Subject: Conveyor sorting station for our fruit-handling experiments

Dear design office,

Our research group at a polytechnic college studies automatic fruit handling. We need one conveyor sorting station on a wheeled cart, built once, for our own experiments and for teaching. It sorts dummy strawberries into three grades by colour. A dummy weighs 20 g and is up to 40 mm across and 40 mm high.

Someone puts the fruit down anywhere on a loading area of at least 250 by 250 mm, standing, at a height between 1.0 and 1.3 m. The station then sorts a batch of at least five without being touched. The conveyors run at no more than 0.12 m/s, so that students can follow them. The fruit should stay in view all the way, because we film it.

The station moves between rooms through a 900 mm doorway. It may be at most 1.4 m long and 1.4 m high, and weigh at most 80 kg. It works in a dry laboratory at 10 to 35 °C, from one 100 V outlet with 200 W set aside for it. House rules ask for a 30 mA earth-leakage trip inside the machine. People stand close by, so we want an emergency stop at the loading place and another at the sorting end, and neither may depend on software.

Our own machining and sheet-metal workshop will build it. No moulds or dies can be made for a single machine. We'll change the layout often, so the frame must come apart with hand tools.

Kind regards,
Fruit-handling research group

---

**What the fruit and the room ask for**

A loose fruit rolls on a belt and can't be stopped in a known place. Each one therefore rides in a turned acetal carrier, 80 mm across and 40 high, with a waist of 46 to hold it by. The 45° dish centres the fruit over a 20 mm hole, through which its colour can be read. The carrier is 91 cm³ × 1.41 g/cm³ = 0.13 kg, so each handled load is 0.15 kg with its fruit. Six weigh 0.9 kg; I design each belt for 20 N, about twice that.

**Getting from a wide loading area to one exact place**

| Choice | Option | Verdict |
|---|---|---|
| Feed | One wide belt | Meets 250 mm, but leaves carriers anywhere across it |
| | One narrow belt | Lines carriers up, but an 85 mm belt misses the loading area |
| | **Wide belt, ramp, narrow belt** | Chosen |
| Sorting | Three pushers along a belt | Three 182 mm bins take 546 mm, which fits, but carriers go into the bins with the fruit |
| | Gripper arm | Handles one fruit at a time and must grip each shape |
| | **Rotor with tipping forks** | Chosen: tips the fruit out and keeps the carrier |

The upper belt is 290 mm wide, on rollers 325 apart. Its surface stands at 1,178 mm, and the front belt's at 1,133. A 16° ramp joins them. That slope slides anything with friction below tan 16° = 0.29; PTFE film under acetal gives about 0.1.

On the front belt, the ramp's foot and a clear fence leave a channel of 88 mm. An 80 mm carrier can stray 4 mm from the middle. The fork tips open to 57 mm round the 46 mm waist, so they catch it up to 5.5 mm off.

**Six forks that each decide for themselves**

Four forks would miss the batch of five. Six give one spare and a 60° pitch, which is also the pitch of the three bins, so three forks can tip at one stop. A fixed cam would tip every fruit at the same bin, so each fork has its own servo.

- Over the belt a fork dips 4°, and the belt runs a carrier in between its prongs.
- It rolls up 12°, which lifts the carrier's middle by 45 × sin 12° = 9 mm and its lowest edge about 2 mm clear of the belt.
- It levels over the colour head, which looks up from about 26 mm below the fruit.
- It tips to 90°, 36° ahead of the bin, because the fruit flies on along the circle.
- After the batch the forks set the empty carriers on the front belt, which runs them back.

Without power a loaded fork sinks no further than 4° below level, onto a pin in a window of its arm. A 2 mm nib at each prong's tip keeps the carrier on.

**Torque, axis by axis**

| Axis | Needs | Has |
|---|---|---|
| Each belt | 20 N × 0.3 (assumed bed friction) × 17.5 mm = 0.11 N m | Upper 2 N m, front 1.5 N m, both 50 rpm |
| Rotor | 6 loaded forks × 0.18 kg × (0.165² + 0.045²) m² × 5 rad/s² = 0.16 N m | 2 N m, 2.9 at peak, from a 1 N m stepper through 16:48 teeth |
| Each fork | 0.15 kg × 9.81 × 0.045 m = 0.07 N m | 0.15 N m, 0.3 at stall |

If a fork's outer prong jams, the rotor pushes it with 2.9 / 0.193 = 15 N, 59 mm beyond the arm's bush. The 5 mm fork shaft is weakest at the stop pin's hole, where a section modulus of about 5 mm³ is left and 63 % of the moment arrives: 0.63 × 15 × 59 / 5 = 110 MPa. Even three times that at the hole's edge, 330 MPa, stays under the 600 MPa yield of 420 steel at QT800.

**A column with its weight at the foot**

A motor under the hub would put 0.7 kg and its heat at the top of a plastic column. The stepper goes on the shelf instead, in a folded pedestal, and turns a 20 mm stainless tube inside an 89 mm PVC pipe. Two 6002 bearings sit 849 mm apart. The lower one is fixed; the upper floats 1.5 mm each way. From 20 to 35 °C the pipe outgrows the tube by about 861 × 54×10⁻⁶ × 15 = 0.7 mm, and the rest covers the saw cuts.

The rotor turns endlessly, so a slip ring under the shaft feeds the hub. Six of its ways serve each pole at 2 A, 12 A in all; six stalled servos draw 6 A. A notched disc lets a slotted sensor check the rotor at each loading stop.

**Pieces for a workshop that builds one**

Nothing needs a mould. Bins, corner brackets, motors, belts, bearings, pulleys and switchgear are bought.

| Pieces | Material | Process | What it asks of the shape |
|---|---|---|---|
| Cart and stand frames | 6063-T6 slotted profile, 30 and 20 | Sawn, drilled, tapped | Square cuts, slot nuts, no welds |
| Deck, shelf, ramp | Stainless 304, 1.5 | Laser; ramp folded | Edges broken where hands reach |
| Belt beds, long sensor brackets | 5052-H32, 3 | Laser, folded | Inside bends of 3 |
| Pedestal; cabinet | Steel DC01, 3; 1.5 with a floor of 3 | Laser, folded, powder coat | Cabinet's roof, floor and rim welded on |
| Bearing blocks, jack blocks, drive housing | 6061-T6 | Milled | Cutter radii inside |
| Arms | 6061-T6 | Milled, then turned | Root and tube from one block |
| Rollers, column housings, hub | 6061-T6 | Turned; hub also milled | Seats and spigots on one axis |
| Roller stubs, shaft journals | Stainless 303 | Turned, knurled | Pressed in |
| Forks; carriers | Acetal | Milled; turned | Slide without grease |
| Fence; ramp liner | Acrylic, 3; PTFE, 0.5 | Fence by laser; liner by knife, as burnt PTFE gives off toxic fumes | Flat |

**Belts that track and come off**

Rollers are crowned by 0.25 mm in radius. Jack screws move the front belt's idler and the upper belt's driven roller, so the gap at the ramp stays put. The beds are bolted on one side only, so an endless belt slips over them. The upper motor drives through a flexible coupling. The front motor lies beside and below its roller and drives it 1:1 through a toothed belt.

**Stopping without software, and the wiring**

Two latching stop buttons in series hold in a contactor that feeds every drive. One hangs at the rotor's end, the other under the loading end. Mains passes a fused inlet and a two-pole breaker with a 30 mA trip to a 24 V, 240 W supply in the steel cabinet. Drivers sit on an open rack beside it. Most cables from the deck run in slot clips, through two grommets and down a duct. The servo cores run up the hollow shaft.

**Building and servicing it**

1. Bottom frame, legs, casters, shelf.
2. Column, pressed together on the bench with its pedestal; then rack and cabinet.
3. Top frame; the deck is lowered over the column.
4. Stands, then each conveyor as one unit, then drives and ramp.
5. Hub, board, six arms, cap; then cables, earth test and belt tracking.

For a new rotor belt the servo cores are freed from the hub board, and the slip ring drops out from under the journal with them.

**Check against the brief**

| Target | Verdict |
|---|---|
| Three grades by colour | To be tested; the head sees only the fruit's underside |
| Batch of at least five | Met in number: six forks and five carriers, as four would leave the batch one short. Unattended running to be tested, above all carriers meeting at the ramp |
| Loading area 250 × 250 mm | Met: 290 × 325 |
| Loading height 1.0 to 1.3 m | Met: 1.18 m |
| Conveyors up to 0.12 m/s | Met: 5.24 rad/s × 17.5 mm = 0.092 m/s |
| Fruit in view | Met: open frame, clear fence; glare on the rotor's clear guard to be tried with the camera |
| 900 mm doorway | Met: 776 mm with casters swung outward |
| 1.4 m long, 1.4 m high | Met: 1.19 m; 1.24 m at an upright fork's tips, which leaves 0.16 m for the guard above them |
| 80 kg | 72 kg estimated without the rotor's guard, to be weighed with it |
| 100 V, 200 W | Not shown yet. The sum, with every drive at its peak: 6.5 A × 24 V + 10 W of controls = 166 W, which at 90 % efficiency is about 184 W at the outlet. For this the belt drivers limit current and are set to 1.5 A for each motor; at the motors' own peaks of 2 A the station would draw 7.5 A × 24 V + 10 W = 190 W, or about 210 W at the outlet, 10 W too much. The peak and ordinary running are both to be measured there, as the 90 % is a guess; if the supply doesn't reach 166 / 200 = 83 %, the current limits must come down further |
| 10 to 35 °C | Met for the column's growth; warmth in the closed cabinet to be tested |
| 30 mA trip | Met |
| Two stops without software | Met; the rotor has no brake and coasts |
| Frame apart with hand tools | Met: screws and slot nuts |

The model doesn't have the rotor's guard and door switch yet, which are due before release.

The weak spots come from my own choices, and the last two stay open:

- The fruit falls from the tipped carrier's lip at about 1,162 to 762 mm, 0.40 m onto 10 mm of foam. Dummies stand that; ripe fruit would bruise.
- The rotor has no guard, for the camera's sake, so the need to keep people who stand close by off it is missed. Its prong tips reach 3.14 rad/s × 0.215 m = 0.68 m/s. Before release it must get a clear guard, open only where the front belt runs in, whose door switch is in series with the stop buttons; the rotor has to coast to rest before a hand gets in by the door, which is to be timed. Still to be worked out are walls that pass outside the bins, one of which ends about 7 mm from the deck's edge, the size of the belt's opening, and a door through which the bins come out. A hand that follows the belt in can still be pushed with 15 N by the outer prong and 2.9 / 0.138 = 21 N by the inner one; for this the stepper's current must be lowered before release, towards the 0.16 N m that the rotor needs.
- With its motor held to 1.5 A, and so to about 1.5 N m, the front drive's 6 mm toothed belt still pulls 1.5 / 0.00955 = 157 N; at the motor's own peak of 2 N m it would pull 209 N. The 157 N has yet to be checked against the maker's rating for the belt; if it is too much, the driver's limit must be lowered, as the conveyor needs only 0.11 N m. Whether it skips in a jam is to be tested.

design.py (build123d, millimetres) builds the pieces and their assembly, and ends with product, the parts list, where each made piece names the folder of its shop programs. Its other words: bodies: what moves as one, the first standing still; joins: how the copies of a body hold; joints: a tree, each at 0 in the pose drawn; flexible: thin and springy; stops: copies that meet at the end of a range; couples: gears, screws, belts and cables; cables: drawn only; order: each copy with the way it comes from, and how far; show: about six seconds of the product at work; set: formed after fitting; prop: only held or worked on; carries: the load of its use; yearly: how many are made in a year; spec: the ratings, loads, sizes and flows of such a product; drives: what moves each axis; tools: tool points with their payload. Part 1 of 3:

FILE: design.py
"""Strawberry sorting station: two belt conveyors and a rotor with six tipping forks on a two-tier cart."""

import math
from collections import defaultdict

from build123d import *


# ---------------------------------------------------------------- standards
CLEAR = {3: 3.4, 4: 4.5, 5: 5.5, 6: 6.6, 8: 8.4}  # ISO 273 clearance holes
PITCH = {2: 0.4, 3: 0.5, 4: 0.7, 5: 0.8, 6: 1, 8: 1.25}
CAP_HEAD = {2: 3.8, 3: 5.5, 4: 7, 5: 8.5, 6: 10}  # ISO 4762
BUTTON_HEAD = {3: (5.7, 1.65), 4: (7.6, 2.2), 5: (9.5, 2.75), 6: (10.5, 3.3), 8: (14, 4.4)}  # ISO 7380
SLOT = {  # slotted profiles, 20 series slot 6 and 30 series slot 8, with their nuts and corner brackets
    20: dict(mouth=6.2, lip=1.8, wide=12, side=2.9, deep=6, corner=1, core=5, bore=4.2, tap=14, end_screw=12, key=4.5,
             bolt=5, nut=(10, 9.6, 3.2), ball=(3, 6), bracket=(28, 20, 3, 18)),
    30: dict(mouth=8.2, lip=2, wide=16.5, side=5.2, deep=9, corner=2, core=8, bore=6.8, tap=22, end_screw=20, key=6.5,
             bolt=6, nut=(14, 14, 5), ball=(5, 9), bracket=(35, 28, 4, 22)),
}
ROLLER_BEARING = (10, 26, 8, 15.1)  # 6000-2RS: bore, outside, width, inner ring
ROTOR_BEARING = (15, 32, 9, 20.4)  # 6002-2RS
LEAD_IN, WASHER_T, SERRATED_T = 0.5, 1, 0.6
EDGE_BREAK = 0.3  # at 45 degrees, on the cut edges that a hand meets; a sheet that isn't yet dressed lacks it
DRILL_POINT = 0.6  # length of a 118 degree point, in radii
BEARING_FIT = 0.02  # N7 seats of the roller bearings
PRESS = 0.05  # interference of the knurled stubs and journals, and of the plain bushes

# ---------------------------------------------------------------- cart
CART, STAND = 30, 20  # profile sizes
DECK_L, DECK_W, DECK_Z, SHELF_Z, SHEET_T = 1100, 690, 750, 130, 1.5
LEG_L = DECK_Z - SHELF_Z - CART
LEG_X = (CART / 2, DECK_L / 2, DECK_L - CART / 2)
LEG_Y = (CART / 2, DECK_W - CART / 2)
DECK_TIES = (LEG_X[0], 380, 750, LEG_X[2])
SHELF_TIES = (LEG_X[0], 290, 900, 1005, LEG_X[2])  # one under the pedestal and two under the cabinet
DECK_SCREW_X = (45, 420, 680, 1055)
CASTER_H, WHEEL_D, WHEEL_W, CASTER_TRAIL, CASTER_TURN, CASTER_STEM = SHELF_Z - SHEET_T - CART, 75, 24, 20, 150, 50

# ---------------------------------------------------------------- stands and conveyors
FRONT_X, FRONT_Y, FRONT_L, FRONT_W, FRONT_H = 270, 30, 710, 140, 325
UPPER_X, UPPER_Y, UPPER_L, UPPER_W, UPPER_H = 700, 175, 500, 340, 370
FRONT_MID, UPPER_MID = FRONT_Y + FRONT_W / 2, UPPER_X + UPPER_W / 2
FRONT_TOP, UPPER_TOP = DECK_Z + FRONT_H, DECK_Z + UPPER_H
STAND_BOLT = 150  # from each end of a stand, up through the deck
FRONT_ROLLERS, UPPER_ROLLERS = (340, 920), (290, 615)  # idler, driven roller
ROLLER_D, CROWN, BELT_T, ROLLER_GAP = 34, 0.25, 1, 2
FRONT_BELT_W, UPPER_BELT_W = 85, 290
CHANNEL = 88  # between the fence and the ramp's foot: holds a carrier within 4 of the forks' line
BLOCK_W, BLOCK_H, BLOCK_T, BLOCK_AXIS, BLOCK_CHAMFER, BLOCK_HOLE = 42, 62, 14, 40, 4, 22
FOOT_L, FOOT_H, FOOT_HOLES, MILL_R = 72, 15, 59, 3.5
FRONT_ROLLER_L, UPPER_ROLLER_L = (w - STAND - BLOCK_T - 2 * ROLLER_GAP for w in (FRONT_W, UPPER_W))
BELT_H = BLOCK_AXIS + ROLLER_D / 2 + BELT_T  # belt surface above the stand
STUB_D, STUB_IN, COLLAR_D, IDLE_END, DRIVE_END, FLAT = 12, 25, 14.5, 3, 20, 0.5
COLLAR_L = ROLLER_GAP + BLOCK_T - ROLLER_BEARING[2]
CLIP_D, CLIP_W = 7, 0.95  # groove for DIN 6799
JACK_BASE, JACK_WALL, JACK_W, JACK_H, JACK_T, JACK_AXIS, JACK_BOLT, JACK_GAP = 15, 6, 14, 16, 3, 11, 7.5, 18
BED_T, BED_GAP, BED_NOSE, BED_DROP = 3, 24, 9, 75  # slider beds, whose noses close the wedge at each roller to 4
FRONT_BED_SCREWS, UPPER_BED_SCREWS = (-220, 0, 220), (-70, 70)
SKIRT_H, SKIRT_SHORT = 31, 50  # the front bed's skirt, between the belt's runs
FENCE_X, FENCE_Z, FENCE_T, FENCE_GAP, FENCE_SHORT = (440, 930), (1095, 1145), 3, 3.5, 15  # clear fence and nip guard on the skirt
FENCE_SCREWS, FENCE_SCREW_DROP = (-160, 20, 200), 20  # from the bed's middle and from its top
RAMP_Y, RAMP_Z, RAMP_SLOPE, RAMP_L, RAMP_LIP = FRONT_MID + CHANNEL / 2, 1135, 16, 135, 10
RAMP_FOOT, RAMP_HEAD = (-270, 78), (-144, 144)  # lower and upper edge, from the upper belt's middle
RAMP_KNEE, KNEE_RELIEF = 72, 8  # from here the left lip sweeps along the front belt, which draws the carrier off the ramp
RAMP_RUN_OUT = 15  # the edge breaks of foot and head stop short of the lips, to clear the wheel
RAMP_BEAM, RAMP_STUDS, UPRIGHT_L = 91, (-90, 50), 45
LINER_T, LINER_INSET = 0.5, 1  # PTFE: friction 0.1 under acetal, against the 0.29 that the slope allows

# ---------------------------------------------------------------- belt drives
GEARHEAD, GEARHEAD_L, GEARHEAD_PCD, GEARHEAD_OFFSET, GEARHEAD_X, UPPER_MOTOR_L = 70, 42, 82, 15, 638, 90  # 70 mm frame
COUPLING_D, COUPLING_L, COUPLING_X, MOUNT_T, MOUNT_BOLTS = 38, 40, 657, 4, (-20, 16)
MOUNT_NOTCH = (10, 24)  # lets the bracket slide past the back post, for 10 of take-up
SEAM = 0.8  # the V where two housings of a motor meet
DRIVE_AT = (49, -14)  # front gearmotor's shaft from its roller's
DRIVE_D, DRIVE_L, DRIVE_PCD, DRIVE_PILOT = 45, 113, 35, 25  # 42 mm planetary gearmotor
HOUSING_W, HOUSING_T, HOUSING_FLOOR, HOUSING_NOSE, POCKET_W, POCKET_NOSE = 48, 23, 4, 34, 36, 28
HOUSING_BOLTS, COVER_SCREWS = (0, 36), ((68, 5), (68, -33))
TOOTH_PITCH, TOOTHED_W, TOOTHED_T, PULLEY_L, PULLEY_SCREW = 3, 6, 1.3, 16, 12.5  # 3GT toothed belts
FRONT_TEETH, STEPPER_TEETH, ROTOR_TEETH = 20, 16, 48
PULLEY_Z = HOUSING_FLOOR + 1 + PULLEY_L

# ---------------------------------------------------------------- column and rotor
COLUMN_X, COLUMN_Y, COLUMN_D, COLUMN_WALL, COLUMN_TOP = 310, 265, 89, 3, 1131  # VU75 pipe
SPIGOT_D, COLUMN_SCREW, COLUMN_SCREW_AT = 82.4, 11, (60, 180, 300)
PEDESTAL_H, PEDESTAL_W, PEDESTAL_T, PEDESTAL_FOOT, PEDESTAL_WALLS = 70, 72, 3, 23, (-41, 103)
PEDESTAL_BOLTS, STEPPER_Y, NEMA_HOLES, NEMA_PILOT, NEMA_FLANGE = (-55, 117), 64, 47.14, 38.1, 5  # NEMA 23
PILLAR_L, PILLAR_PITCH, PILLAR_STUDS = 60, 52, (8, 10)
SLIP_RING_L, SLIP_RING_PCD, SLIP_RING_FLANGE, SLIP_RING_SHAFT, SLIP_RING_STUB, SLIP_RING_SCREW = 33, 35, 2.4, 7.8, 12, 3
SHOULDER, SLIP_RING_HOLE = (4, 3), 5.5  # the slip ring's body floats by 0.75 on three shoulder screws, which only stop it turning
LOWER_Z, LOWER_FLANGE, UPPER_FLANGE, SPIGOT_L = SHELF_Z + PEDESTAL_H + PILLAR_L, 10, 4, 24
LOWER_SEAT, UPPER_RECESS, UPPER_SEAT, SHOULDER_D, RING_GROOVE = 13, (36, 9), (11.5, 23.5), 27, (33.7, 1.3)  # DIN 472 groove
COLUMN_L = COLUMN_TOP - LOWER_Z - LOWER_FLANGE
HUB_Z, HUB_D, HUB_FLOOR, HUB_H, HUB_FLATS, HUB_CORNERS, HUB_BORE, HUB_PILOT, HUB_PCD = 1137, 88, 4, 39, 72, 80, 58, 16, 24
HUB_SLOT, CAP_T, CAP_PCD, CAP_HOLE, LEAD_R = 13, 2, 69, 30, 22
JOURNAL_FLANGE, JOURNAL_SEAT, JOURNAL_COLLAR, JOURNAL_END, WIRE_BORE, WIRE_STEP = (32, 8), 15, 14, 72, 8, (9, 55)
NUT_THREAD, THREAD_SPAN, PULLEY_SEAT, PULLEY_FLAT = 14, (20, 22, 31), 12, 28  # M14 x 1
TUBE_D, TUBE_WALL, TUBE_SEAT, TUBE_GRIP = 20, 3, 14.4, 25
TUBE_Z = LOWER_Z + LOWER_SEAT + JOURNAL_COLLAR
TUBE_L = HUB_Z - JOURNAL_SEAT - ROTOR_BEARING[2] - TUBE_Z
DISC_D, DISC_T, DISC_BOSS, DISC_HUB, NOTCH, HOME_HOLES = 56, 2, (25, 10), (19, 12), (4, 7), ((37, -9.5), (37, 9.5))  # home disc
INDEX_NOTCH = 20  # a notch for each fork lets every step be checked; one more, at this angle, marks the first fork
FORKS, ROTOR_ANGLE, FORK_R = 6, 42, COLUMN_Y - FRONT_MID
ARM_H, ARM_L, ARM_D, ARM_BORE, ARM_NECK = 16, 86, 11, 7, (13, 11, 24)  # neck: outside, inside, length
ARM_FLANGE, ARM_ROOT, ARM_SCREWS = (32, 35, 4), (16, 11), ((-11.5, 5), (11.5, 5))
SERVO_W, SERVO_H, SERVO_MID, SERVO_EARS, SERVO_BACK, SERVO_POCKET = 12.4, 22.8, 5.4, 27.8, 18.5, 8.5  # 13 g micro servo
BUSH_L, BUSH_IN = 11.5, 10
SHAFT_D, SHAFT_START, SHAFT_L, SHAFT_HOLE = 5, 13, 105, 97
SPINE, PRONG_W, PRONG_L, PRONG_GAP = 10, 7, 88, 48
PRONG_SEAT, PRONG_RELIEF, PRONG_NIB = (35, 78), 1.5, 2  # the cup lies on the seat, and the nib beyond it keeps it in the fork
PRONG_LEAD = (12, 4.5)  # length and width of each tip's funnel
FORK_SOCKET, FORK_SCREW_HOLE = 22, 2.1
STOP_PIN, STOP_AT, WINDOW_W, WINDOW_R = (2, 8), 69, 7, 1.5  # a pin in the shaft swings in a window under the arm
FORK_W = PRONG_GAP + 2 * PRONG_W
FORK_START = FORK_R - HUB_FLATS / 2 - FORK_W / 2  # along the arm, from the hub's flat
FORK_RANGE = (-4, 100)  # the window's two ends: without power a loaded fork lies on the lower one
FORK_DIP, FORK_CARRY, FORK_TIP = FORK_RANGE[0], 12, 90  # lets a carrier run in; lifts it 9 off the belt; tips the fruit out
TIP_LEAD = 36  # the fruit flies on along the circle, so a fork tips this many degrees before its bin

# ---------------------------------------------------------------- carriers, bins and fruit
CARRIER_D, CARRIER_H, CARRIER_BASE, NECK_D, NECK_TOP, DISH_D = 80, 40, 6, 46, 20, 72
SIGHT_HOLE, CARRIER_HOLLOW = 20, (40, 11)  # the 45 degree dish ends in a hole, through which the fruit's colour is read
DISH_FLOOR = CARRIER_H - (DISH_D - SIGHT_HOLE) / 2
FRUIT_FOOT, FRUIT_SHOULDER = 8, 12  # radius of the fruit's flat end, and of the round beside it
FRUIT_SEAT = DISH_FLOOR - SIGHT_HOLE / 2 + FRUIT_FOOT + FRUIT_SHOULDER * (math.sqrt(2) - 1)
FRONT_CARRIER_X, UPPER_CARRIER, LOADED_FORKS = 738, (835, 414), (3, 4)
WAITING_CARRIER = (540, 470)  # the fifth, for a batch of five, stands empty on the deck
BIN_L, BIN_W, BIN_H, BIN_FLARE, BIN_T, BIN_SILL, CUSHION_T = 170, 120, 90, 6, 2, 28, 10
BIN_R, BIN_ANGLES, SPARE_BIN = 212, (82, 142, 202), (895, 550)
SPILT_FRUIT = ((478, 325), (522, 357))
TIP_ANGLE = BIN_ANGLES[-1] + TIP_LEAD  # an arm's first tipping place after the belt, where the colour is read
TIP_STOP = TIP_ANGLE - ROTOR_ANGLE - LOADED_FORKS[-1] * 360 / FORKS  # the rotor's stops for tipping lie between those for loading
LOAD_STOP = 270 - ROTOR_ANGLE - (FORKS - 1) * 360 / FORKS  # the last arm stands square to the front belt

# ---------------------------------------------------------------- electrics
SENSOR_D, SENSOR_L, STRIP_W, STRIP_T, SHORT_STRIP = 6, 32, 14, 5, 30  # M6 barrel sensors
LASER_L, LASER_H, LASER_DEPTH = 32, 11, 20  # distance sensors, which see a black carrier across the whole upper belt
LASER_HOLES, LASER_NOSE = 25.4, 3  # the miniature sensor housing's two M3, one inch apart, behind its face
LONG_STRIP, LEDGE_W, LEDGE_T, LEDGE_L, LEDGE_HOLES = 72, 36, 3, 22, 15  # each lies on a folded ledge, with its beam on the carriers' necks
UPPER_SENSORS, FRONT_SENSOR_LEAN, FRONT_SENSOR_AHEAD, COLOUR_POST = (425, 515), 15, 10, 30  # a spanner passes the rear one to the jack screw
GROMMETS, GROMMET_D = ((945, 135), (685, 215)), 20
MOTOR_LEADS = {"black": (3, (-3, 0)), "#a0281e": (3, (3, 0))}  # diameter and place of each lead in the right grommet's membrane
DECK_LEAD_D, DECK_LEAD_R = {"motor": 5, "stop": 4, "sensor": 2.5}, 5.5  # in the left one, six leads lie round the motor's
FRONT_CLIPS, UPPER_CLIPS, CLIP_LIFT = (400, 610), (300, 465), 11  # cable clips
STOP_BOX, STOP_BOX_D, STOP_GLAND, STOP_EAR_T, STOP_EARS = 68, 50, 12, 4, 82  # boxed stop buttons at the rotor's end and at the loading place
STOP_Y = 125  # the one at the rotor's end is in reach from the front
SHELF_EARTH, DECK_EARTH, LID_EARTH = (820, 600), (840, 550), (-225, 200)
RACK_X, RACK_Y, RACK_L, RACK_BOLTS = (485, 685), 213, 350, (260, 520)
PLATE_X, PLATE_Y, PLATE_T, PLATE_SCREW_Y = (365, 700), (335, 545), 3, (410, 530)
RACK_UNITS = {  # length, width, height, and each copy's x, y and turn
    "Stepper driver": (100, 34, 76, [(430, 362, 0)]),
    "Belt driver": (64, 45, 50, [(418, 425, 0), (550, 468, 0)]),
    "Servo converter": (90, 80, 36, [(595, 390, 0)]),
    "Servo fuse": (28, 14, 22, [(660, 470, 90)]),
    "Colour amplifier": (70, 20, 32, [(420, 500, 0)]),
    "Terminal strip": (78, 26, 28, [(513, 389, 90), (590, 522, 0)]),
}
EAR_L, EAR_T = 10, 2
CABINET_AT, CABINET_W, CABINET_H, CABINET_D, CABINET_T = (878, 370), 540, 530, 150, SHEET_T
FLOOR_T, RIM_W, SEAL_W, SEAL_T, SEAL_GAP = 3, 15, 6, 3, 2  # the lid squeezes its foam seal by a third against the rim
LID_LIP, LID_PLAY, LID_SCREWS, LID_SCREW_DEPTH, RIVET_NUT_D = 20, 0.8, (-200, 200), 141, 6
LID_AT = CABINET_D + SEAL_GAP + CABINET_T  # the lid's outer face, from the cabinet's back
CABINET_BOLTS, GLANDS, EARTH_STUD = (-200, 200), ((60, -215), (185, -215), (120, -215), (0, -215)), (225, -130)
RESET_V, INLET, INLET_CUT, INLET_SCREWS, BUTTON_HOLE = 150, -190, (28, 48), 40, 22.3  # IEC 60947-5-1 hole
PANEL_W, PANEL_H, PANEL_T, PANEL_LIFT, PANEL_HOLES = 360, 340, 4, 12, (330, 310)
DIN_L, DIN_V, DIN_HOLES = 280, 80, 260  # EN 60715 rail 35 x 7.5
DIN_UNITS = {"Contactor": (45, 77, 86, -60), "Power supply": (63, 125, 113, 20), "Breaker": (36, 82, 70, 90)}
BOARD_W, BOARD_H, BOARD_T, BOARD_HOLES, BOARD_AT, SPACER_L = 100, 70, 1.6, (90, 60), (40, -90), 10
BOARD_SOCKETS = ((-30, 27), (0, -27), (-43, 0))  # supply, signals, contactor
HUB_BOARD_D, HUB_SPACER_L, SERVO_PITCH = 33, 15, 2.54  # headers for the servos' own JR plugs
HUB_SOCKETS = ((8.4, 7.5), (4.8, 7.5), (-4.8, 7.5), (-8.4, -7.5), (-4.8, -7.5), (4.8, -7.5))
DUCT_W, DUCT_D, DUCT_L, DUCT_AT = 40, 30, 300, (500, 320)

PROFILES = {  # size, length, ends tapped, key holes along the section's x, holes along its y as (place, diameter)
    "Cart bottom rail": (CART, DECK_L, False, SHELF_TIES, [(x, CLEAR[8]) for x in LEG_X[::2]]),
    "Cart top rail": (CART, DECK_L, False, DECK_TIES, [(x, SLOT[CART]["key"]) for x in LEG_X]),
    "Cart cross rail": (CART, DECK_W - 2 * CART, True, (), ()),
    "Cart leg": (CART, LEG_L, True, (), ()),
    "Front post": (STAND, FRONT_H - STAND, True, (), ()),
    "Front bottom rail": (STAND, FRONT_L - 2 * STAND, False, (), ()),
    "Front top rail": (STAND, FRONT_L, False, (STAND / 2, *[sum(FRONT_ROLLERS) / 2 - FRONT_X + x for x in FRONT_BED_SCREWS], FRONT_L - STAND / 2),
                       [(s, SLOT[STAND]["key"]) for s in (STAND / 2, FRONT_L - STAND / 2)]),
    "Front cross rail": (STAND, FRONT_W - 2 * STAND, True, (), ()),
    "Upper post": (STAND, UPPER_H - STAND, True, (), ()),
    "Upper bottom rail": (STAND, UPPER_L - 2 * STAND, False, (), ()),
    "Upper top rail": (STAND, UPPER_L, False, (STAND / 2, UPPER_L - STAND / 2), [(s, SLOT[STAND]["key"]) for s in (STAND / 2, UPPER_L - STAND / 2)]),
    "Upper cross rail": (STAND, UPPER_W - 2 * STAND, True, (), ()),
    "Ramp upright": (STAND, UPRIGHT_L, False, (round(RAMP_Z - UPPER_TOP + RAMP_BEAM * math.sin(math.radians(RAMP_SLOPE)) - STAND / 2 * math.cos(math.radians(RAMP_SLOPE)), 1),), ()),
    "Ramp beam": (STAND, UPPER_W - 2 * STAND, True, (), [(UPPER_W / 2 - STAND + x, CLEAR[5]) for x in RAMP_STUDS]),
    "Rack rail": (STAND, RACK_L, False, (), ()),
}
OPEN_ENDS = ("Cart bottom rail", "Cart top rail", "Front top rail", "Upper top rail", "Ramp upright")  # sawn ends that lie open to the hand

X, Y, Z = Vector(1, 0, 0), Vector(0, 1, 0), Vector(0, 0, 1)
ON_BASE = (Align.CENTER, Align.CENTER, Align.MIN)


# ================================================================ features
def boss(d, z0, z1, at=((0, 0),), mode=Mode.ADD):
    with Locations(*[(x, y, z0) for x, y in at]):
        Cylinder(d / 2, z1 - z0, align=ON_BASE, mode=mode)


def bore(d, z0, z1, at=((0, 0),)):
    boss(d, z0, z1, at, Mode.SUBTRACT)


def side_hole(d, depth, start, into):
    with Locations(Plane(start, z_dir=into)):
        Cylinder(d / 2, depth, align=ON_BASE, mode=Mode.SUBTRACT)


def pad(x0, x1, y0, y1, z0, z1, mode=Mode.ADD):
    with Locations(((x0 + x1) / 2, (y0 + y1) / 2, (z0 + z1) / 2)):
        Box(abs(x1 - x0), abs(y1 - y0), abs(z1 - z0), mode=mode)


def half_section(points):
    """Sketch of (radius, z) points, for a revolve about Z."""
    with BuildSketch(Plane.XZ) as sketch:
        with BuildLine():
            Polyline(*points, close=True)
        make_face()
    return sketch.sketch


def flange(start, end, height, t):
    """A flange folded up at an inside radius of t. The bend begins on the line start to end, with the base to its left."""
    run = Vector(end) - Vector(start)
    with BuildSketch(Plane(Vector(start), x_dir=run.cross(Z), z_dir=-run)) as sketch:
        with BuildLine():
            CenterArc((0, 2 * t), 2 * t, -90, 90)
            Polyline((2 * t, 2 * t), (2 * t, height), (t, height), (t, 2 * t))
            CenterArc((0, 2 * t), t, -90, 90)
            Line((0, t), (0, 0))
        make_face()
    extrude(sketch.sketch, run.length, dir=run.normalized())


def rim_edges(part):
    """The edges of a piece's lowest and of its highest face."""
    faces = part.faces().sort_by(Axis.Z)
    return faces[0].edges() + faces[-1].edges()


def lip_edges(part):
    """The outline of the top of each folded lip."""
    return part.faces().filter_by(Axis.Z).group_by(Axis.Z)[-1].edges()


def polar(r, angle):
    return r * math.cos(math.radians(angle)), r * math.sin(math.radians(angle))


def circle_of(pcd, count, start=0):
    return [polar(pcd / 2, start + 360 * k / count) for k in range(count)]


def corners(w, h, centre=(0, 0)):
    return [(centre[0] + i * w / 2, centre[1] + j * h / 2) for i, j in ((-1, -1), (1, -1), (1, 1), (-1, 1))]


# ================================================================ frame
def profile_section(size):
    s, half = SLOT[size], size / 2
    floor = s["wide"] / 2 - (s["deep"] - s["side"])
    side = [(floor, half - s["deep"]), (s["wide"] / 2, half - s["side"]), (s["wide"] / 2, half - s["lip"]),
            (s["mouth"] / 2, half - s["lip"]), (s["mouth"] / 2, half + 1)]
    with BuildSketch() as sketch:
        RectangleRounded(size, size, s["corner"])
        with PolarLocations(0, 4):
            Polygon(*side, *[(-x, y) for x, y in reversed(side)], align=None, mode=Mode.SUBTRACT)
        Circle(s["bore"] / 2, mode=Mode.SUBTRACT)
        if size == CART:
            with GridLocations(23.2, 23.2, 2, 2):
                Circle(2.1, mode=Mode.SUBTRACT)
    return sketch.sketch


def make_profile(name):
    size, length, tapped, key_holes, holes = PROFILES[name]
    s = SLOT[size]
    with BuildPart() as part:
        extrude(profile_section(size), length)
        if name in OPEN_ENDS:
            chamfer(rim_edges(part), EDGE_BREAK)
        if tapped:
            bore(s["core"], 0, s["tap"])
            bore(s["core"], length - s["tap"], length)
        for z in key_holes:
            side_hole(s["key"], size, (size / 2, 0, z), -X)
        for z, d in holes:
            side_hole(d, size, (0, size / 2, z), -Y)
    return part.part


def stand_bolts():
    front = corners(FRONT_L - 2 * STAND_BOLT, FRONT_W - STAND, (FRONT_X + FRONT_L / 2, FRONT_MID))
    return front + corners(UPPER_W - STAND, UPPER_L - 2 * STAND_BOLT, (UPPER_MID, UPPER_Y + UPPER_L / 2))


def deck_screws():
    return [(x, y) for x in DECK_SCREW_X for y in LEG_Y] + [(x, DECK_W / 2) for x in LEG_X[::2]]


def leg_brackets():
    """Each bracket on the shelf: its leg's x and y, and the way it points."""
    inward = dict(zip(LEG_Y, (Y, -Y)))
    return [(x, y, way) for y in LEG_Y for x, ways in zip(LEG_X, ((X, inward[y]), (X, -X), (-X, inward[y]))) for way in ways]


def make_deck(dressed=True):
    with BuildPart() as part:
        with BuildSketch():
            RectangleRounded(DECK_L, DECK_W, 2, align=Align.MIN)
        extrude(amount=SHEET_T)
        if dressed:
            chamfer(rim_edges(part), EDGE_BREAK)
        bore(COLUMN_D + 1, 0, SHEET_T, [(COLUMN_X, COLUMN_Y)])  # steadies the column
        bore(CLEAR[6], 0, SHEET_T, deck_screws())
        bore(CLEAR[5], 0, SHEET_T, stand_bolts())
        bore(GROMMET_D, 0, SHEET_T, GROMMETS)
        bore(5, 0, SHEET_T, [DECK_EARTH])
    return part.part


def make_shelf(dressed=True):
    reach = CART / 2 + SLOT[CART]["bracket"][3]
    with BuildPart() as part:
        with BuildSketch():
            Rectangle(DECK_L, DECK_W, align=Align.MIN)
            with Locations(*[(x, y) for x in LEG_X for y in LEG_Y]):
                RectangleRounded(CART + 2, CART + 2, 1, mode=Mode.SUBTRACT)
        extrude(amount=SHEET_T)
        if dressed:
            chamfer(rim_edges(part), EDGE_BREAK)
        bore(CLEAR[6], 0, SHEET_T, [(x + way.X * reach, y + way.Y * reach) for x, y, way in leg_brackets()])
        bore(CLEAR[6], 0, SHEET_T, [(SHELF_TIES[1], COLUMN_Y + y) for y in PEDESTAL_BOLTS])
        bore(CLEAR[6], 0, SHEET_T, [(x, CABINET_AT[1] + u) for x in SHELF_TIES[2:4] for u in CABINET_BOLTS])
        bore(CLEAR[5], 0, SHEET_T, [(x, y) for x in RACK_X for y in RACK_BOLTS])
        bore(5, 0, SHEET_T, [SHELF_EARTH])
    return part.part


# ================================================================ conveyors
def make_bearing_block():
    _, seat, width, _ = ROLLER_BEARING
    with BuildPart() as part:
        with BuildSketch() as outline:
            Rectangle(FOOT_L, FOOT_H, align=(Align.CENTER, Align.MIN))
            Rectangle(BLOCK_W, BLOCK_H, align=(Align.CENTER, Align.MIN))
            chamfer(outline.vertices().group_by(Axis.Y)[-1], BLOCK_CHAMFER)
            fillet(outline.vertices().group_by(Axis.Y)[1].sort_by(Axis.X)[1:3], MILL_R)
        extrude(amount=BLOCK_T)
        bore(BLOCK_HOLE, 0, BLOCK_T, [(0, BLOCK_AXIS)])
        bore(seat - BEARING_FIT, BLOCK_T - width, BLOCK_T, [(0, BLOCK_AXIS)])
        chamfer(part.faces().sort_by(Axis.Z)[-1].inner_wires()[0].edges(), LEAD_IN)
        for s in (-1, 1):
            side_hole(CLEAR[5], FOOT_H, (s * FOOT_HOLES / 2, 0, BLOCK_T / 2), Y)
    return part.part


def make_jack_block():
    with BuildPart() as part:
        pad(-JACK_BASE, JACK_WALL, -JACK_W / 2, JACK_W / 2, 0, JACK_T)
        pad(0, JACK_WALL, -JACK_W / 2, JACK_W / 2, 0, JACK_H)
        bore(CLEAR[5], 0, JACK_T, [(-JACK_BOLT, 0)])
        side_hole(4, JACK_WALL, (0, 0, JACK_AXIS), X)  # M4
    return part.part


def make_roller(length):
    r, hole, deep = ROLLER_D / 2, STUB_D / 2, STUB_IN + 2
    end = [(0, deep), (hole, deep), (hole, LEAD_IN), (hole + LEAD_IN, 0), (r - CROWN - LEAD_IN, 0), (r - CROWN, LEAD_IN), (r, STUB_IN)]
    with BuildPart() as part:
        revolve(half_section(end + [(x, length - z) for x, z in reversed(end)]), Axis.Z)
    return part.part


def make_stub(end):
    """z = 0 is the roller's end face; the knurled shank lies below it."""
    shank, seat, clip = (STUB_D + PRESS) / 2, ROLLER_BEARING[0] / 2, COLLAR_L + ROLLER_BEARING[2]
    with BuildPart() as part:
        revolve(half_section([(0, -STUB_IN), (shank - LEAD_IN, -STUB_IN), (shank, 1 - STUB_IN), (shank, 0), (COLLAR_D / 2, 0), (COLLAR_D / 2, COLLAR_L),
                              (seat, COLLAR_L), (seat, clip), (CLIP_D / 2, clip), (CLIP_D / 2, clip + CLIP_W), (seat, clip + CLIP_W),
                              (seat, clip + end - LEAD_IN), (seat - LEAD_IN, clip + end), (0, clip + end)]), Axis.Z)
        if end == DRIVE_END:
            pad(seat - FLAT, seat, -seat, seat, clip + 6, clip + end, Mode.SUBTRACT)  # for the set screw
    return part.part


def bed(rollers, stand_w, edge, screws):
    """A shelf under the belt's top run, out to edge; it is bolted on one side only, so that the endless belt slips over it."""
    half, wall = (rollers[1] - rollers[0]) / 2 - BED_GAP, stand_w / 2 - STAND
    pad(-half - BED_NOSE, half + BED_NOSE, 2 * BED_T - wall, edge, 0, BED_T)
    flange((-half, 2 * BED_T - wall), (half, 2 * BED_T - wall), BED_DROP, BED_T)
    for x in screws:
        side_hole(CLEAR[5], BED_T, (x, -wall, BELT_H - BELT_T + STAND / 2), Y)
    return half


def make_front_bed():
    edge = CHANNEL / 2 - 2 * BED_T
    with BuildPart() as part:
        half = bed(FRONT_ROLLERS, FRONT_W, edge, FRONT_BED_SCREWS)
        flange((half - SKIRT_SHORT, edge), (-half, edge), SKIRT_H, BED_T)
        for x in FENCE_SCREWS:
            side_hole(4, BED_T, (x, CHANNEL / 2, FENCE_SCREW_DROP), -Y)  # M4
    return part.part


def make_fence():
    """Stops the carriers that come off the ramp, and closes the gap between the belt's runs up to the driven roller, whose axis is the origin."""
    x, z, middle = FRONT_ROLLERS[1], FRONT_TOP + BLOCK_AXIS, (FRONT_ROLLERS[0] - FRONT_ROLLERS[1]) / 2
    with BuildPart() as part:
        with BuildSketch() as face:
            with Locations((FENCE_X[0] - x, FENCE_Z[0] - z)):
                Rectangle(FENCE_X[1] - FENCE_X[0], FENCE_Z[1] - FENCE_Z[0], align=Align.MIN)
            fillet(face.vertices(), 4)
            Circle(ROLLER_D / 2 + FENCE_GAP, mode=Mode.SUBTRACT)
            with Locations((-FENCE_SHORT, 0)):
                Rectangle(2 * ROLLER_D, ROLLER_D, align=(Align.MIN, Align.MAX), mode=Mode.SUBTRACT)
        extrude(amount=FENCE_T)
        bore(5, 0, FENCE_T, [(middle + u, ROLLER_D / 2 - FENCE_SCREW_DROP) for u in FENCE_SCREWS])
    return part.part


def make_upper_bed():
    """One of two halves."""
    with BuildPart() as part:
        bed(UPPER_ROLLERS, UPPER_W, -1, UPPER_BED_SCREWS)
    return part.part


def make_ramp(dressed=True):
    toe, foot, right, left = Vector(RAMP_FOOT[0], 0), Vector(RAMP_FOOT[1], 0), Vector(RAMP_HEAD[1], RAMP_L), Vector(RAMP_HEAD[0], RAMP_L)
    knee = Vector(RAMP_HEAD[0], RAMP_KNEE)
    with BuildPart() as part:
        with BuildSketch():
            Polygon(toe, foot, right, left, knee, align=None)
        extrude(amount=SHEET_T)
        if dressed:
            for y, (x0, x1) in ((0, RAMP_FOOT), (RAMP_L, RAMP_HEAD)):
                with BuildSketch(Plane.YZ.offset(x0 + RAMP_RUN_OUT)):
                    with Locations((y, 0), (y, SHEET_T)):
                        RegularPolygon(EDGE_BREAK, 4)
                extrude(amount=x1 - x0 - 2 * RAMP_RUN_OUT, mode=Mode.SUBTRACT)
        flange(foot, right, RAMP_LIP, SHEET_T)
        flange(left, knee + Y * KNEE_RELIEF, RAMP_LIP, SHEET_T)
        flange(knee + (toe - knee).normalized() * KNEE_RELIEF, toe, RAMP_LIP, SHEET_T)
        if dressed:
            chamfer(lip_edges(part), EDGE_BREAK)
        bore(5, 0, SHEET_T, [(x, RAMP_BEAM) for x in RAMP_STUDS])  # flush clinch studs
    return part.part


def make_ramp_liner():
    left = RAMP_HEAD[0] + LINER_INSET
    with BuildPart() as part:
        with BuildSketch():
            Polygon((left, 0), (RAMP_FOOT[1] - LINER_INSET, 0), (RAMP_HEAD[1] - LINER_INSET, RAMP_L), (left, RAMP_L), align=None)
        extrude(amount=LINER_T)
    return part.part


def make_motor_bracket():
    """The gearhead lies on z = 0 with its shaft at the origin; the flange reaches under the stand's rail."""
    half, seat, reach = GEARHEAD / 2 + 2, BLOCK_AXIS + STAND, UPPER_X + STAND - GEARHEAD_X
    with BuildPart() as part:
        with BuildSketch() as face:
            with Locations((0, half - GEARHEAD_OFFSET)):
                Rectangle(2 * half, half - GEARHEAD_OFFSET + seat - MOUNT_T, align=(Align.CENTER, Align.MAX))
            fillet(face.vertices().group_by(Axis.Y)[-1], 5)
        extrude(amount=MOUNT_T)
        flange((-half, MOUNT_T - seat), (half, MOUNT_T - seat), reach, MOUNT_T)
        pad(half - MOUNT_NOTCH[0], half, -seat - MOUNT_T, -seat, reach - MOUNT_NOTCH[1], reach, Mode.SUBTRACT)
        bore(31.5, 0, MOUNT_T)  # this and the bolt holes are wide, so that the shaft can be set in line with the roller
        bore(CLEAR[6], 0, MOUNT_T, gearhead_holes())
        for x in MOUNT_BOLTS:
            side_hole(CLEAR[5], MOUNT_T, (x, -seat, reach - STAND / 2), -Y)
    return part.part


def gearhead_holes():
    return [(x, y - GEARHEAD_OFFSET) for x, y in circle_of(GEARHEAD_PCD, 4, 45)]


def drive_holes():
    return [(DRIVE_AT[0] + x, DRIVE_AT[1] + y) for x, y in circle_of(DRIVE_PCD, 4, 45)]


def drive_outline(square, nose, foot=False):
    """A rounded square about the front gearmotor's shaft, drawn out to a nose about the roller's."""
    with BuildSketch() as sketch:
        with Locations(DRIVE_AT):
            RectangleRounded(square, square, 5.5)
        with Locations((DRIVE_AT[0] / 2, DRIVE_AT[1] / 2)):
            SlotCenterToCenter(math.hypot(*DRIVE_AT), nose, rotation=math.degrees(math.atan2(DRIVE_AT[1], DRIVE_AT[0])))
        if foot:
            with Locations((sum(HOUSING_BOLTS) / 2, 0)):
                RectangleRounded(HOUSING_BOLTS[1] + 18, BLOCK_AXIS + STAND - 1, 5.5, align=(Align.CENTER, Align.MAX))
        offset(amount=5.5)
        offset(amount=-5.5)  # leaves the cutter's radius in the inside corners
    return sketch.sketch


def make_drive_housing():
    """The gearmotor lies on z = 0; the open side, z = HOUSING_T, faces the stand."""
    bolts = [(x, -BLOCK_AXIS - STAND / 2) for x in HOUSING_BOLTS]
    with BuildPart() as part:
        extrude(drive_outline(HOUSING_W, HOUSING_NOSE, foot=True), HOUSING_T)
        extrude(Plane.XY.offset(HOUSING_FLOOR) * drive_outline(POCKET_W, POCKET_NOSE), HOUSING_T, mode=Mode.SUBTRACT)
        bore(DRIVE_PILOT + 0.1, 0, HOUSING_FLOOR, [DRIVE_AT])
        bore(CLEAR[4], 0, HOUSING_FLOOR, drive_holes())
        bore(CLEAR[5], 0, HOUSING_T, bolts)
        bore(10, 0, 8, bolts)
        bore(3, HOUSING_T - 8, HOUSING_T, COVER_SCREWS)  # M3
        bore(2.5, HOUSING_T - 10, HOUSING_T, COVER_SCREWS)
        side_hole(CLEAR[3], HOUSING_NOSE, (0, 0, PULLEY_Z - PULLEY_SCREW), Y)  # key hole for the roller pulley's set screw
    return part.part


def make_drive_cover():
    with BuildPart() as part:
        extrude(drive_outline(HOUSING_W, HOUSING_NOSE), SHEET_T)
        split(bisect_by=Plane.YZ.offset(9))  # the bearing block covers the rest
        bore(CLEAR[3], 0, SHEET_T, COVER_SCREWS)
        bore(8, 0, SHEET_T, [DRIVE_AT])  # shows the end of the motor's shaft
    return part.part


def make_sensor_bracket(length):
    with BuildPart() as part:
        with BuildSketch():
            with Locations((length / 2, 0)):
                SlotCenterToCenter(length, STRIP_W)
        extrude(amount=STRIP_T)
        bore(CLEAR[5], 0, STRIP_T)
        bore(SENSOR_D, 0, STRIP_T, [(length, 0)])  # M6 x 0.75
    return part.part


def make_long_sensor_bracket():
    """The origin is its bolt; the sensor lies on the ledge, at x = LONG_STRIP."""
    half, bend = LEDGE_W / 2, LONG_STRIP - 2 * LEDGE_T
    with BuildPart() as part:
        pad(-STAND / 2, bend, -half, half, 0, LEDGE_T)
        flange((bend, -half), (bend, half), LEDGE_L, LEDGE_T)
        fillet(part.edges().filter_by(Axis.Z).group_by(Axis.X)[0] + part.edges().filter_by(Axis.X).group_by(Axis.Z)[-1], 2)
        bore(CLEAR[5], 0, LEDGE_T)
        for s in (-1, 1):
            side_hole(CLEAR[3], LEDGE_T, (LONG_STRIP, s * LASER_HOLES / 2, LEDGE_HOLES), -X)
    return part.part


# ================================================================ column
def make_pedestal():
    t, (front, back) = PEDESTAL_T, PEDESTAL_WALLS
    low, high = t / 2, PEDESTAL_H - t / 2
    with BuildPart() as part:
        with BuildSketch(Plane.YZ.offset(-PEDESTAL_W / 2)):
            with BuildLine():
                FilletPolyline((back + PEDESTAL_FOOT, low), (back, low), (back, high), (front, high), (front, low), (front - PEDESTAL_FOOT, low), radius=1.5 * t)
            trace(line_width=t)
        extrude(amount=PEDESTAL_W, dir=X)
        with BuildSketch(Plane.XY.offset(PEDESTAL_H)):  # the stepper slides to tension its belt
            with Locations((0, STEPPER_Y)):
                SlotCenterToCenter(4, NEMA_PILOT + 0.4, rotation=90)
                with GridLocations(NEMA_HOLES, NEMA_HOLES, 2, 2):
                    SlotCenterToCenter(4, CLEAR[4], rotation=90)
        extrude(amount=-t, mode=Mode.SUBTRACT)
        bore(22.5, PEDESTAL_H - t, PEDESTAL_H)
        bore(3, PEDESTAL_H - t, PEDESTAL_H, circle_of(SLIP_RING_PCD, 3))  # M3
        bore(CLEAR[5], PEDESTAL_H - t, PEDESTAL_H, corners(PILLAR_PITCH, PILLAR_PITCH))
        bore(CLEAR[6], 0, t, [(SHELF_TIES[1] - COLUMN_X, y) for y in PEDESTAL_BOLTS])
    return part.part


def make_column():
    with BuildPart() as part:
        boss(COLUMN_D, 0, COLUMN_L)
        bore(COLUMN_D - 2 * COLUMN_WALL, 0, COLUMN_L)
        for z in (COLUMN_SCREW, COLUMN_L - COLUMN_SCREW):
            for angle in COLUMN_SCREW_AT:
                side_hole(CLEAR[4], COLUMN_D, (0, 0, z), polar(1, angle))
    return part.part


def housing_outside(rim):
    r, end = SPIGOT_D / 2, rim + SPIGOT_L
    return [(r - 1, end), (r, end - 1), (r, rim), (COLUMN_D / 2, rim), (COLUMN_D / 2, LEAD_IN), (COLUMN_D / 2 - LEAD_IN, 0)]


def housing_screw_holes(rim):
    for angle in COLUMN_SCREW_AT:
        for d, depth in ((4, 9), (3.3, 12)):  # M4
            side_hole(d, depth, (*polar(SPIGOT_D / 2, angle), rim + COLUMN_SCREW), polar(-1, angle))


def make_lower_housing():
    seat, groove, ring = ROTOR_BEARING[1] / 2, RING_GROOVE[0] / 2, LOWER_SEAT - ROTOR_BEARING[2]
    inside = [(seat + LEAD_IN, 0), (seat, LEAD_IN), (seat, ring - RING_GROOVE[1]), (groove, ring - RING_GROOVE[1]), (groove, ring), (seat, ring),
              (seat, LOWER_SEAT), (SHOULDER_D / 2, LOWER_SEAT), (SHOULDER_D / 2, LOWER_FLANGE + SPIGOT_L)]
    with BuildPart() as part:
        revolve(half_section(inside + housing_outside(LOWER_FLANGE)), Axis.Z)
        housing_screw_holes(LOWER_FLANGE)
        bore(5, 0, 10, corners(PILLAR_PITCH, PILLAR_PITCH))  # M5
        bore(4.2, 0, 13, corners(PILLAR_PITCH, PILLAR_PITCH))
        bore(3, 0, 7, HOME_HOLES)  # M3
        bore(2.5, 0, 9, HOME_HOLES)
    return part.part


def make_upper_housing():
    """The bearing floats by 1.5 each way, for the saw cuts and the warmth of the plastic column."""
    seat, groove, recess, floor = ROTOR_BEARING[1] / 2, RING_GROOVE[0] / 2, UPPER_RECESS[0] / 2, UPPER_RECESS[1]
    (shoulder, ring), end = UPPER_SEAT, UPPER_FLANGE + SPIGOT_L
    inside = [(recess, 0), (recess, floor), (SHOULDER_D / 2, floor), (SHOULDER_D / 2, shoulder), (seat, shoulder), (seat, ring), (groove, ring),
              (groove, ring + RING_GROOVE[1]), (seat, ring + RING_GROOVE[1]), (seat, end - LEAD_IN), (seat + LEAD_IN, end)]
    with BuildPart() as part:
        revolve(half_section(inside + housing_outside(UPPER_FLANGE)), Axis.Z)
        housing_screw_holes(UPPER_FLANGE)
    return part.part


def make_shaft_tube():
    with BuildPart() as part:
        boss(TUBE_D, 0, TUBE_L)
        bore(TUBE_D - 2 * TUBE_WALL, 0, TUBE_L)
        bore(TUBE_SEAT, 0, TUBE_GRIP + 2)
        bore(TUBE_SEAT, TUBE_L - TUBE_GRIP - 2, TUBE_L)
    return part.part


def make_lower_journal():
    """z = 0 is the shoulder that stands on the lower bearing."""
    wires, seat, grip, pulley, thread = WIRE_BORE / 2, ROTOR_BEARING[0] / 2, (TUBE_SEAT + PRESS) / 2, PULLEY_SEAT / 2, NUT_THREAD / 2
    (a, b, c), top = THREAD_SPAN, JOURNAL_COLLAR + TUBE_GRIP
    wider, step = WIRE_STEP[0] / 2, top - WIRE_STEP[1]
    with BuildPart() as part:
        revolve(half_section([(wires, LEAD_IN - JOURNAL_END), (wires + LEAD_IN, -JOURNAL_END),
                              (pulley - LEAD_IN, -JOURNAL_END), (pulley, LEAD_IN - JOURNAL_END), (pulley, -c), (thread, 1 - c),
                              (thread, -b), (thread - 0.75, -b), (thread - 0.75, -a), (seat - LEAD_IN, -a), (seat, LEAD_IN - a), (seat, 0), (TUBE_D / 2, 0),
                              (TUBE_D / 2, JOURNAL_COLLAR), (grip, JOURNAL_COLLAR), (grip, top - 1), (grip - LEAD_IN, top),
                              (wider, top), (wider, step), (wires, step - DRILL_POINT * (wider - wires))]), Axis.Z)
        pad(pulley - FLAT, pulley, -pulley, pulley, -JOURNAL_END, PULLEY_FLAT - JOURNAL_END, Mode.SUBTRACT)
        side_hole(3, pulley, (0, -pulley, SLIP_RING_SCREW - JOURNAL_END), Y)  # M3, drives the slip ring
    return part.part


def make_upper_journal():
    """z = 0 is the face that carries the hub."""
    wires, seat, grip, pilot = WIRE_BORE / 2, ROTOR_BEARING[0] / 2, (TUBE_SEAT + PRESS) / 2, (HUB_PILOT - 0.04) / 2
    rim, thick, tube = JOURNAL_FLANGE[0] / 2, JOURNAL_FLANGE[1], JOURNAL_SEAT + ROTOR_BEARING[2]
    with BuildPart() as part:
        revolve(half_section([(wires, -tube - TUBE_GRIP), (grip - LEAD_IN, -tube - TUBE_GRIP), (grip, 1 - tube - TUBE_GRIP), (grip, -tube), (seat, LEAD_IN - tube),
                              (seat, -JOURNAL_SEAT), (TUBE_D / 2, -JOURNAL_SEAT), (TUBE_D / 2, -thick), (rim, -thick), (rim, 0), (pilot, 0),
                              (pilot, 3 - LEAD_IN), (pilot - LEAD_IN, 3), (wires, 3)]), Axis.Z)
        bore(3, -thick, 0, circle_of(HUB_PCD, 6))  # M3
    return part.part


def make_home_disc():
    with BuildPart() as part:
        boss(DISC_D, 0, DISC_T)
        boss(DISC_BOSS[0], 0, DISC_BOSS[1])  # backs the lock nut
        boss(DISC_HUB[0], 0, DISC_HUB[1])
        bore(ROTOR_BEARING[0] + 0.1, 0, DISC_HUB[1])
        with BuildSketch():
            with PolarLocations(DISC_D / 2, FORKS):
                SlotOverall(2 * NOTCH[1], NOTCH[0])
            with PolarLocations(DISC_D / 2, 1, INDEX_NOTCH):
                SlotOverall(2 * NOTCH[1], NOTCH[0])
        extrude(amount=DISC_T, mode=Mode.SUBTRACT)
    return part.part


# ================================================================ rotor
def make_hub():
    with BuildPart() as part:
        boss(HUB_D, 0, HUB_FLOOR)
        with BuildSketch(Plane.XY.offset(HUB_FLOOR)):
            RegularPolygon(HUB_FLATS / 2, FORKS, major_radius=False, rotation=30)
            Circle(HUB_CORNERS / 2, mode=Mode.INTERSECT)
            Circle(HUB_BORE / 2, mode=Mode.SUBTRACT)
            with PolarLocations(HUB_BORE / 2, FORKS):
                Rectangle(20, HUB_SLOT, mode=Mode.SUBTRACT)  # each slot takes a servo
        extrude(amount=HUB_H - HUB_FLOOR)
        bore(HUB_PILOT, 0, HUB_FLOOR)
        bore(CLEAR[3], 0, HUB_FLOOR, circle_of(HUB_PCD, 6))
        bore(3, HUB_H - 8, HUB_H, circle_of(CAP_PCD, 3, 30))  # M3
        bore(2.5, HUB_H - 10, HUB_H, circle_of(CAP_PCD, 3, 30))
        for seat in arm_seats():
            for x, y in ARM_SCREWS:
                side_hole(3, 11, seat.from_local_coords((x, y)), -seat.z_dir)  # M3
    return part.part


def arm_seats():
    """The hub's flats: z outward along the arm, y up, x the way the prongs point."""
    return [Plane((*polar(HUB_FLATS / 2, a), ARM_H), x_dir=polar(1, a + 90), z_dir=polar(1, a)) for a in range(0, 360, 360 // FORKS)]


def servo_ears():
    return [(0, SERVO_MID + s * SERVO_EARS / 2) for s in (-1, 1)]


def servo_pocket():
    with BuildSketch() as sketch:
        with Locations((0, SERVO_MID)):
            RectangleRounded(SERVO_W + 1.2, SERVO_H + 1.2, 1.7)
    return sketch.sketch


def arm_outside():
    """(radius, z) of the turned tube, from its root to its tip."""
    (neck, _, neck_l), root = ARM_NECK, ARM_ROOT[1]
    return [(neck / 2 + 1, root), (neck / 2, root + 3), (neck / 2, neck_l), (ARM_D / 2, neck_l + 6), (ARM_D / 2, ARM_L)]


def window_ends():
    """The x and the y of the window's two walls, on whose outer edges the stop pin lands."""
    pin = math.degrees(math.asin(STOP_PIN[0] / ARM_D))
    return [round(polar(ARM_D / 2, past + pin)[1], 3) for past in (FORK_RANGE[1] - 90, -FORK_RANGE[0])]


def make_arm():
    (wide, high, thick), (_, room, neck_l) = ARM_FLANGE, ARM_NECK
    with BuildPart() as part:
        with BuildSketch():
            with Locations((0, HUB_FLOOR - ARM_H + high / 2)):
                RectangleRounded(wide, high, 3)
        extrude(amount=ARM_ROOT[1])
        for s in (-1, 1):
            pad(s * ARM_ROOT[0] / 2, s * wide, -high, high, thick, ARM_ROOT[1], Mode.SUBTRACT)
        revolve(half_section([(0, ARM_ROOT[1]), *arm_outside(), (0, ARM_L)]), Axis.Z)
        extrude(servo_pocket(), SERVO_POCKET, mode=Mode.SUBTRACT)
        revolve(half_section([(0, 0), (room / 2, 0), (room / 2, neck_l - 2), (0, neck_l - 2 + DRILL_POINT * room / 2)]), Axis.Z, mode=Mode.SUBTRACT)
        bore(ARM_BORE - 0.2, 0, ARM_L)
        bore(ARM_BORE, ARM_L - BUSH_IN - 2, ARM_L)  # reamed for the bush, which the fork shuts in
        bore(CLEAR[3], 0, thick, ARM_SCREWS)
        bore(2, 0, 5, servo_ears())  # M2
        bore(1.6, 0, 6.5, servo_ears())
        side, roof = window_ends()
        with BuildSketch(Plane.XZ.offset(-roof)):
            with Locations((side, STOP_AT)):
                RectangleRounded(ARM_D, WINDOW_W, WINDOW_R, align=(Align.MAX, Align.CENTER))
        extrude(amount=ARM_D, mode=Mode.SUBTRACT)
    return part.part


def make_arm_bush():
    hole, seat = (SHAFT_D + 0.1) / 2, (ARM_BORE + PRESS) / 2
    with BuildPart() as part:
        revolve(half_section([(hole + 0.3, -BUSH_IN), (seat - 0.3, -BUSH_IN), (seat, 1 - BUSH_IN), (seat, 0), (ARM_D / 2, 0), (ARM_D / 2, BUSH_L),
                              (hole, BUSH_L), (hole, 0.3 - BUSH_IN)]), Axis.Z)
    return part.part


def make_fork_shaft():
    with BuildPart() as part:
        boss(SHAFT_D, 0, SHAFT_L)
        chamfer(part.edges().filter_by(GeomType.CIRCLE), 0.3)
        pad(SHAFT_D / 2 - FLAT, SHAFT_D, -SHAFT_D, SHAFT_D, 0, 8, Mode.SUBTRACT)
        side_hole(2, SHAFT_D, (-SHAFT_D / 2, 0, SHAFT_HOLE), X)  # M2
        side_hole(STOP_PIN[0], SHAFT_D, (-SHAFT_D / 2, 0, STOP_AT - SHAFT_START), X)
    return part.part


def prong_tops():
    """(end, height) of each step of the prongs' top, from the tips to the spine; the seat lies on the shaft's axis."""
    return [(PRONG_L, PRONG_NIB), (PRONG_SEAT[1], 0), (PRONG_SEAT[0], -PRONG_RELIEF)]

def make_fork():
    hole = (SHAFT_D + 0.1) / 2
    prong = [(0, 0), (PRONG_L, 0), (PRONG_L, PRONG_W - PRONG_LEAD[1]), (PRONG_L - PRONG_LEAD[0], PRONG_W), (0, PRONG_W)]
    with BuildPart() as part:
        with BuildSketch(Plane.XZ) as plan:
            Rectangle(SPINE, FORK_W, align=(Align.CENTER, Align.MIN))
            Polygon(*prong, align=None)
            Polygon(*[(x, FORK_W - y) for x, y in reversed(prong)], align=None)
            fillet(plan.vertices().group_by(Axis.X)[1], MILL_R)
            fillet(plan.vertices().group_by(Axis.X)[-1], 1)
        extrude(amount=SPINE / 2, both=True)
        for end, top in prong_tops():
            pad(SPINE / 2, end, top, SPINE, 0, FORK_W, Mode.SUBTRACT)
        revolve(half_section([(0, 0), (hole, 0), (hole, FORK_SOCKET), (0, FORK_SOCKET + DRILL_POINT * hole)]), Axis.Z, mode=Mode.SUBTRACT)
        side_hole(FORK_SCREW_HOLE, SPINE, (-SPINE / 2, 0, SHAFT_START + SHAFT_HOLE - FORK_START), X)
    return part.part


def make_carrier():
    r, neck = CARRIER_D / 2, NECK_D / 2
    with BuildPart() as part:
        revolve(half_section([(0, 0), (r - 2, 0), (r, 2), (r, CARRIER_BASE), (neck, CARRIER_BASE), (neck, NECK_TOP), (r, NECK_TOP), (r, CARRIER_H - 1),
                              (r - 1, CARRIER_H), (DISH_D / 2, CARRIER_H), (SIGHT_HOLE / 2, DISH_FLOOR), (0, DISH_FLOOR)]), Axis.Z)
        bore(SIGHT_HOLE, 0, DISH_FLOOR)
        bore(CARRIER_HOLLOW[0], 0, CARRIER_HOLLOW[1])
    return part.part


def make_hub_cap():
    with BuildPart() as part:
        boss(HUB_CORNERS, 0, CAP_T)
        bore(CAP_HOLE, 0, CAP_T)
        bore(9, 0, CAP_T, circle_of(2 * LEAD_R, FORKS))  # pass the servo plugs
        bore(CLEAR[3], 0, CAP_T, circle_of(CAP_PCD, 3, 30))
    return part.part


def make_bin_cushion():
    with BuildPart() as part:
        with BuildSketch():
            RectangleRounded(BIN_L - 2 * BIN_T - 1, BIN_W - 2 * BIN_T - 1, 6)
        extrude(amount=CUSHION_T)
    return part.part


# ================================================================ cabinet, rack and boards
def rack_holes(name):
    length, _, _, spots = RACK_UNITS[name]
    return [(x + dx, y + dy) for x, y, turn in spots for dx, dy in circle_of(length + EAR_L, 2, turn)]


def make_rack_plate(dressed=True):
    with BuildPart() as part:
        pad(*PLATE_X, *PLATE_Y, 0, PLATE_T)
        fillet(part.edges().filter_by(Axis.Z), 4)
        if dressed:
            chamfer(rim_edges(part), EDGE_BREAK)
        bore(CLEAR[5], 0, PLATE_T, [(x, y) for x in RACK_X for y in PLATE_SCREW_Y])
        bore(3, 0, PLATE_T, [hole for name in RACK_UNITS for hole in rack_holes(name)])  # M3
    return part.part


def make_cabinet():
    """The back and both side walls; roof, floor and rim are welded on all round."""
    t, wall, mid = CABINET_T, CABINET_W / 2, CABINET_D / 2
    x, low, high = wall - 2 * t, FLOOR_T - CABINET_H / 2, CABINET_H / 2 - t
    with BuildPart() as part:
        pad(-x, x, low, high, 0, t)
        flange((x, low), (x, high), CABINET_D - t, t)
        flange((-x, high), (-x, low), CABINET_D - t, t)
        bore(7.1, 0, t, corners(*PANEL_HOLES))  # clinch standoffs
        bore(5, 0, t, [EARTH_STUD])
        bore(16.3, 0, t, GLANDS)
        for s in (-1, 1):
            side_hole(CLEAR[3], t, (wall, INLET, mid + s * INLET_SCREWS / 2), -X)
            for v in LID_SCREWS:
                side_hole(RIVET_NUT_D + 0.1, t, (s * wall, v, LID_SCREW_DEPTH), -s * X)
        side_hole(BUTTON_HOLE, t, (wall, RESET_V, mid), -X)
        with Locations((wall, INLET, mid)):
            Box(2 * t, INLET_CUT[1], INLET_CUT[0], mode=Mode.SUBTRACT)
    return part.part


def cabinet_plan():
    with BuildSketch() as plan:
        Rectangle(CABINET_W, CABINET_D - CABINET_T, align=(Align.CENTER, Align.MIN))
        fillet(plan.vertices().group_by(Axis.Y)[0], 2 * CABINET_T)
    return plan.sketch


def make_cabinet_roof():
    with BuildPart() as part:
        extrude(cabinet_plan(), CABINET_T)
    return part.part


def make_cabinet_floor():
    with BuildPart() as part:
        extrude(cabinet_plan(), FLOOR_T)
        bore(CLEAR[6], 0, FLOOR_T, [(u, x - CABINET_AT[0]) for x in SHELF_TIES[2:4] for u in CABINET_BOLTS])
    return part.part


def make_cabinet_rim():
    with BuildPart() as part:
        with BuildSketch():
            Rectangle(CABINET_W, CABINET_H)
            RectangleRounded(CABINET_W - 2 * RIM_W, CABINET_H - 2 * RIM_W, 5, mode=Mode.SUBTRACT)
        extrude(amount=CABINET_T)
    return part.part


def make_cabinet_lid(dressed=True):
    """Lipped at both sides and at the top, with a relief at each corner."""
    t, gap = CABINET_T, CABINET_T / 2
    x, y = CABINET_W / 2 + LID_PLAY - t, CABINET_H / 2 + LID_PLAY - t
    with BuildPart() as part:
        pad(-x, x, -y, y, 0, t)
        if dressed:
            chamfer(part.edges().filter_by(Axis.X).group_by(Axis.Y)[0], EDGE_BREAK)
        for edge in (((x, gap - y), (x, y - gap)), ((x - gap, y), (gap - x, y)), ((-x, y - gap), (-x, gap - y))):
            flange(*edge, LID_LIP, t)
        if dressed:
            chamfer(lip_edges(part), EDGE_BREAK)
        bore(5, 0, t, [LID_EARTH])
        for s in (-1, 1):
            for v in LID_SCREWS:
                side_hole(5, t, (s * (CABINET_W / 2 + LID_PLAY), v, LID_AT - LID_SCREW_DEPTH), s * X)
    return part.part


def make_mounting_panel():
    with BuildPart() as part:
        with BuildSketch():
            RectangleRounded(PANEL_W, PANEL_H, 4)
        extrude(amount=PANEL_T)
        bore(CLEAR[5], 0, PANEL_T, corners(*PANEL_HOLES))
        bore(4, 0, PANEL_T, [(s * DIN_HOLES / 2, DIN_V) for s in (-1, 1)])  # M4
        bore(3, 0, PANEL_T, corners(*BOARD_HOLES, BOARD_AT))  # M3
    return part.part


def make_controller_board():
    with BuildPart() as part:
        Box(BOARD_W, BOARD_H, BOARD_T, align=ON_BASE)
        bore(3.2, 0, BOARD_T, corners(*BOARD_HOLES))
    return part.part


def make_hub_board():
    with BuildPart() as part:
        boss(HUB_BOARD_D, 0, BOARD_T)
        bore(3.2, 0, BOARD_T, circle_of(HUB_PCD, 2))
    return part.part
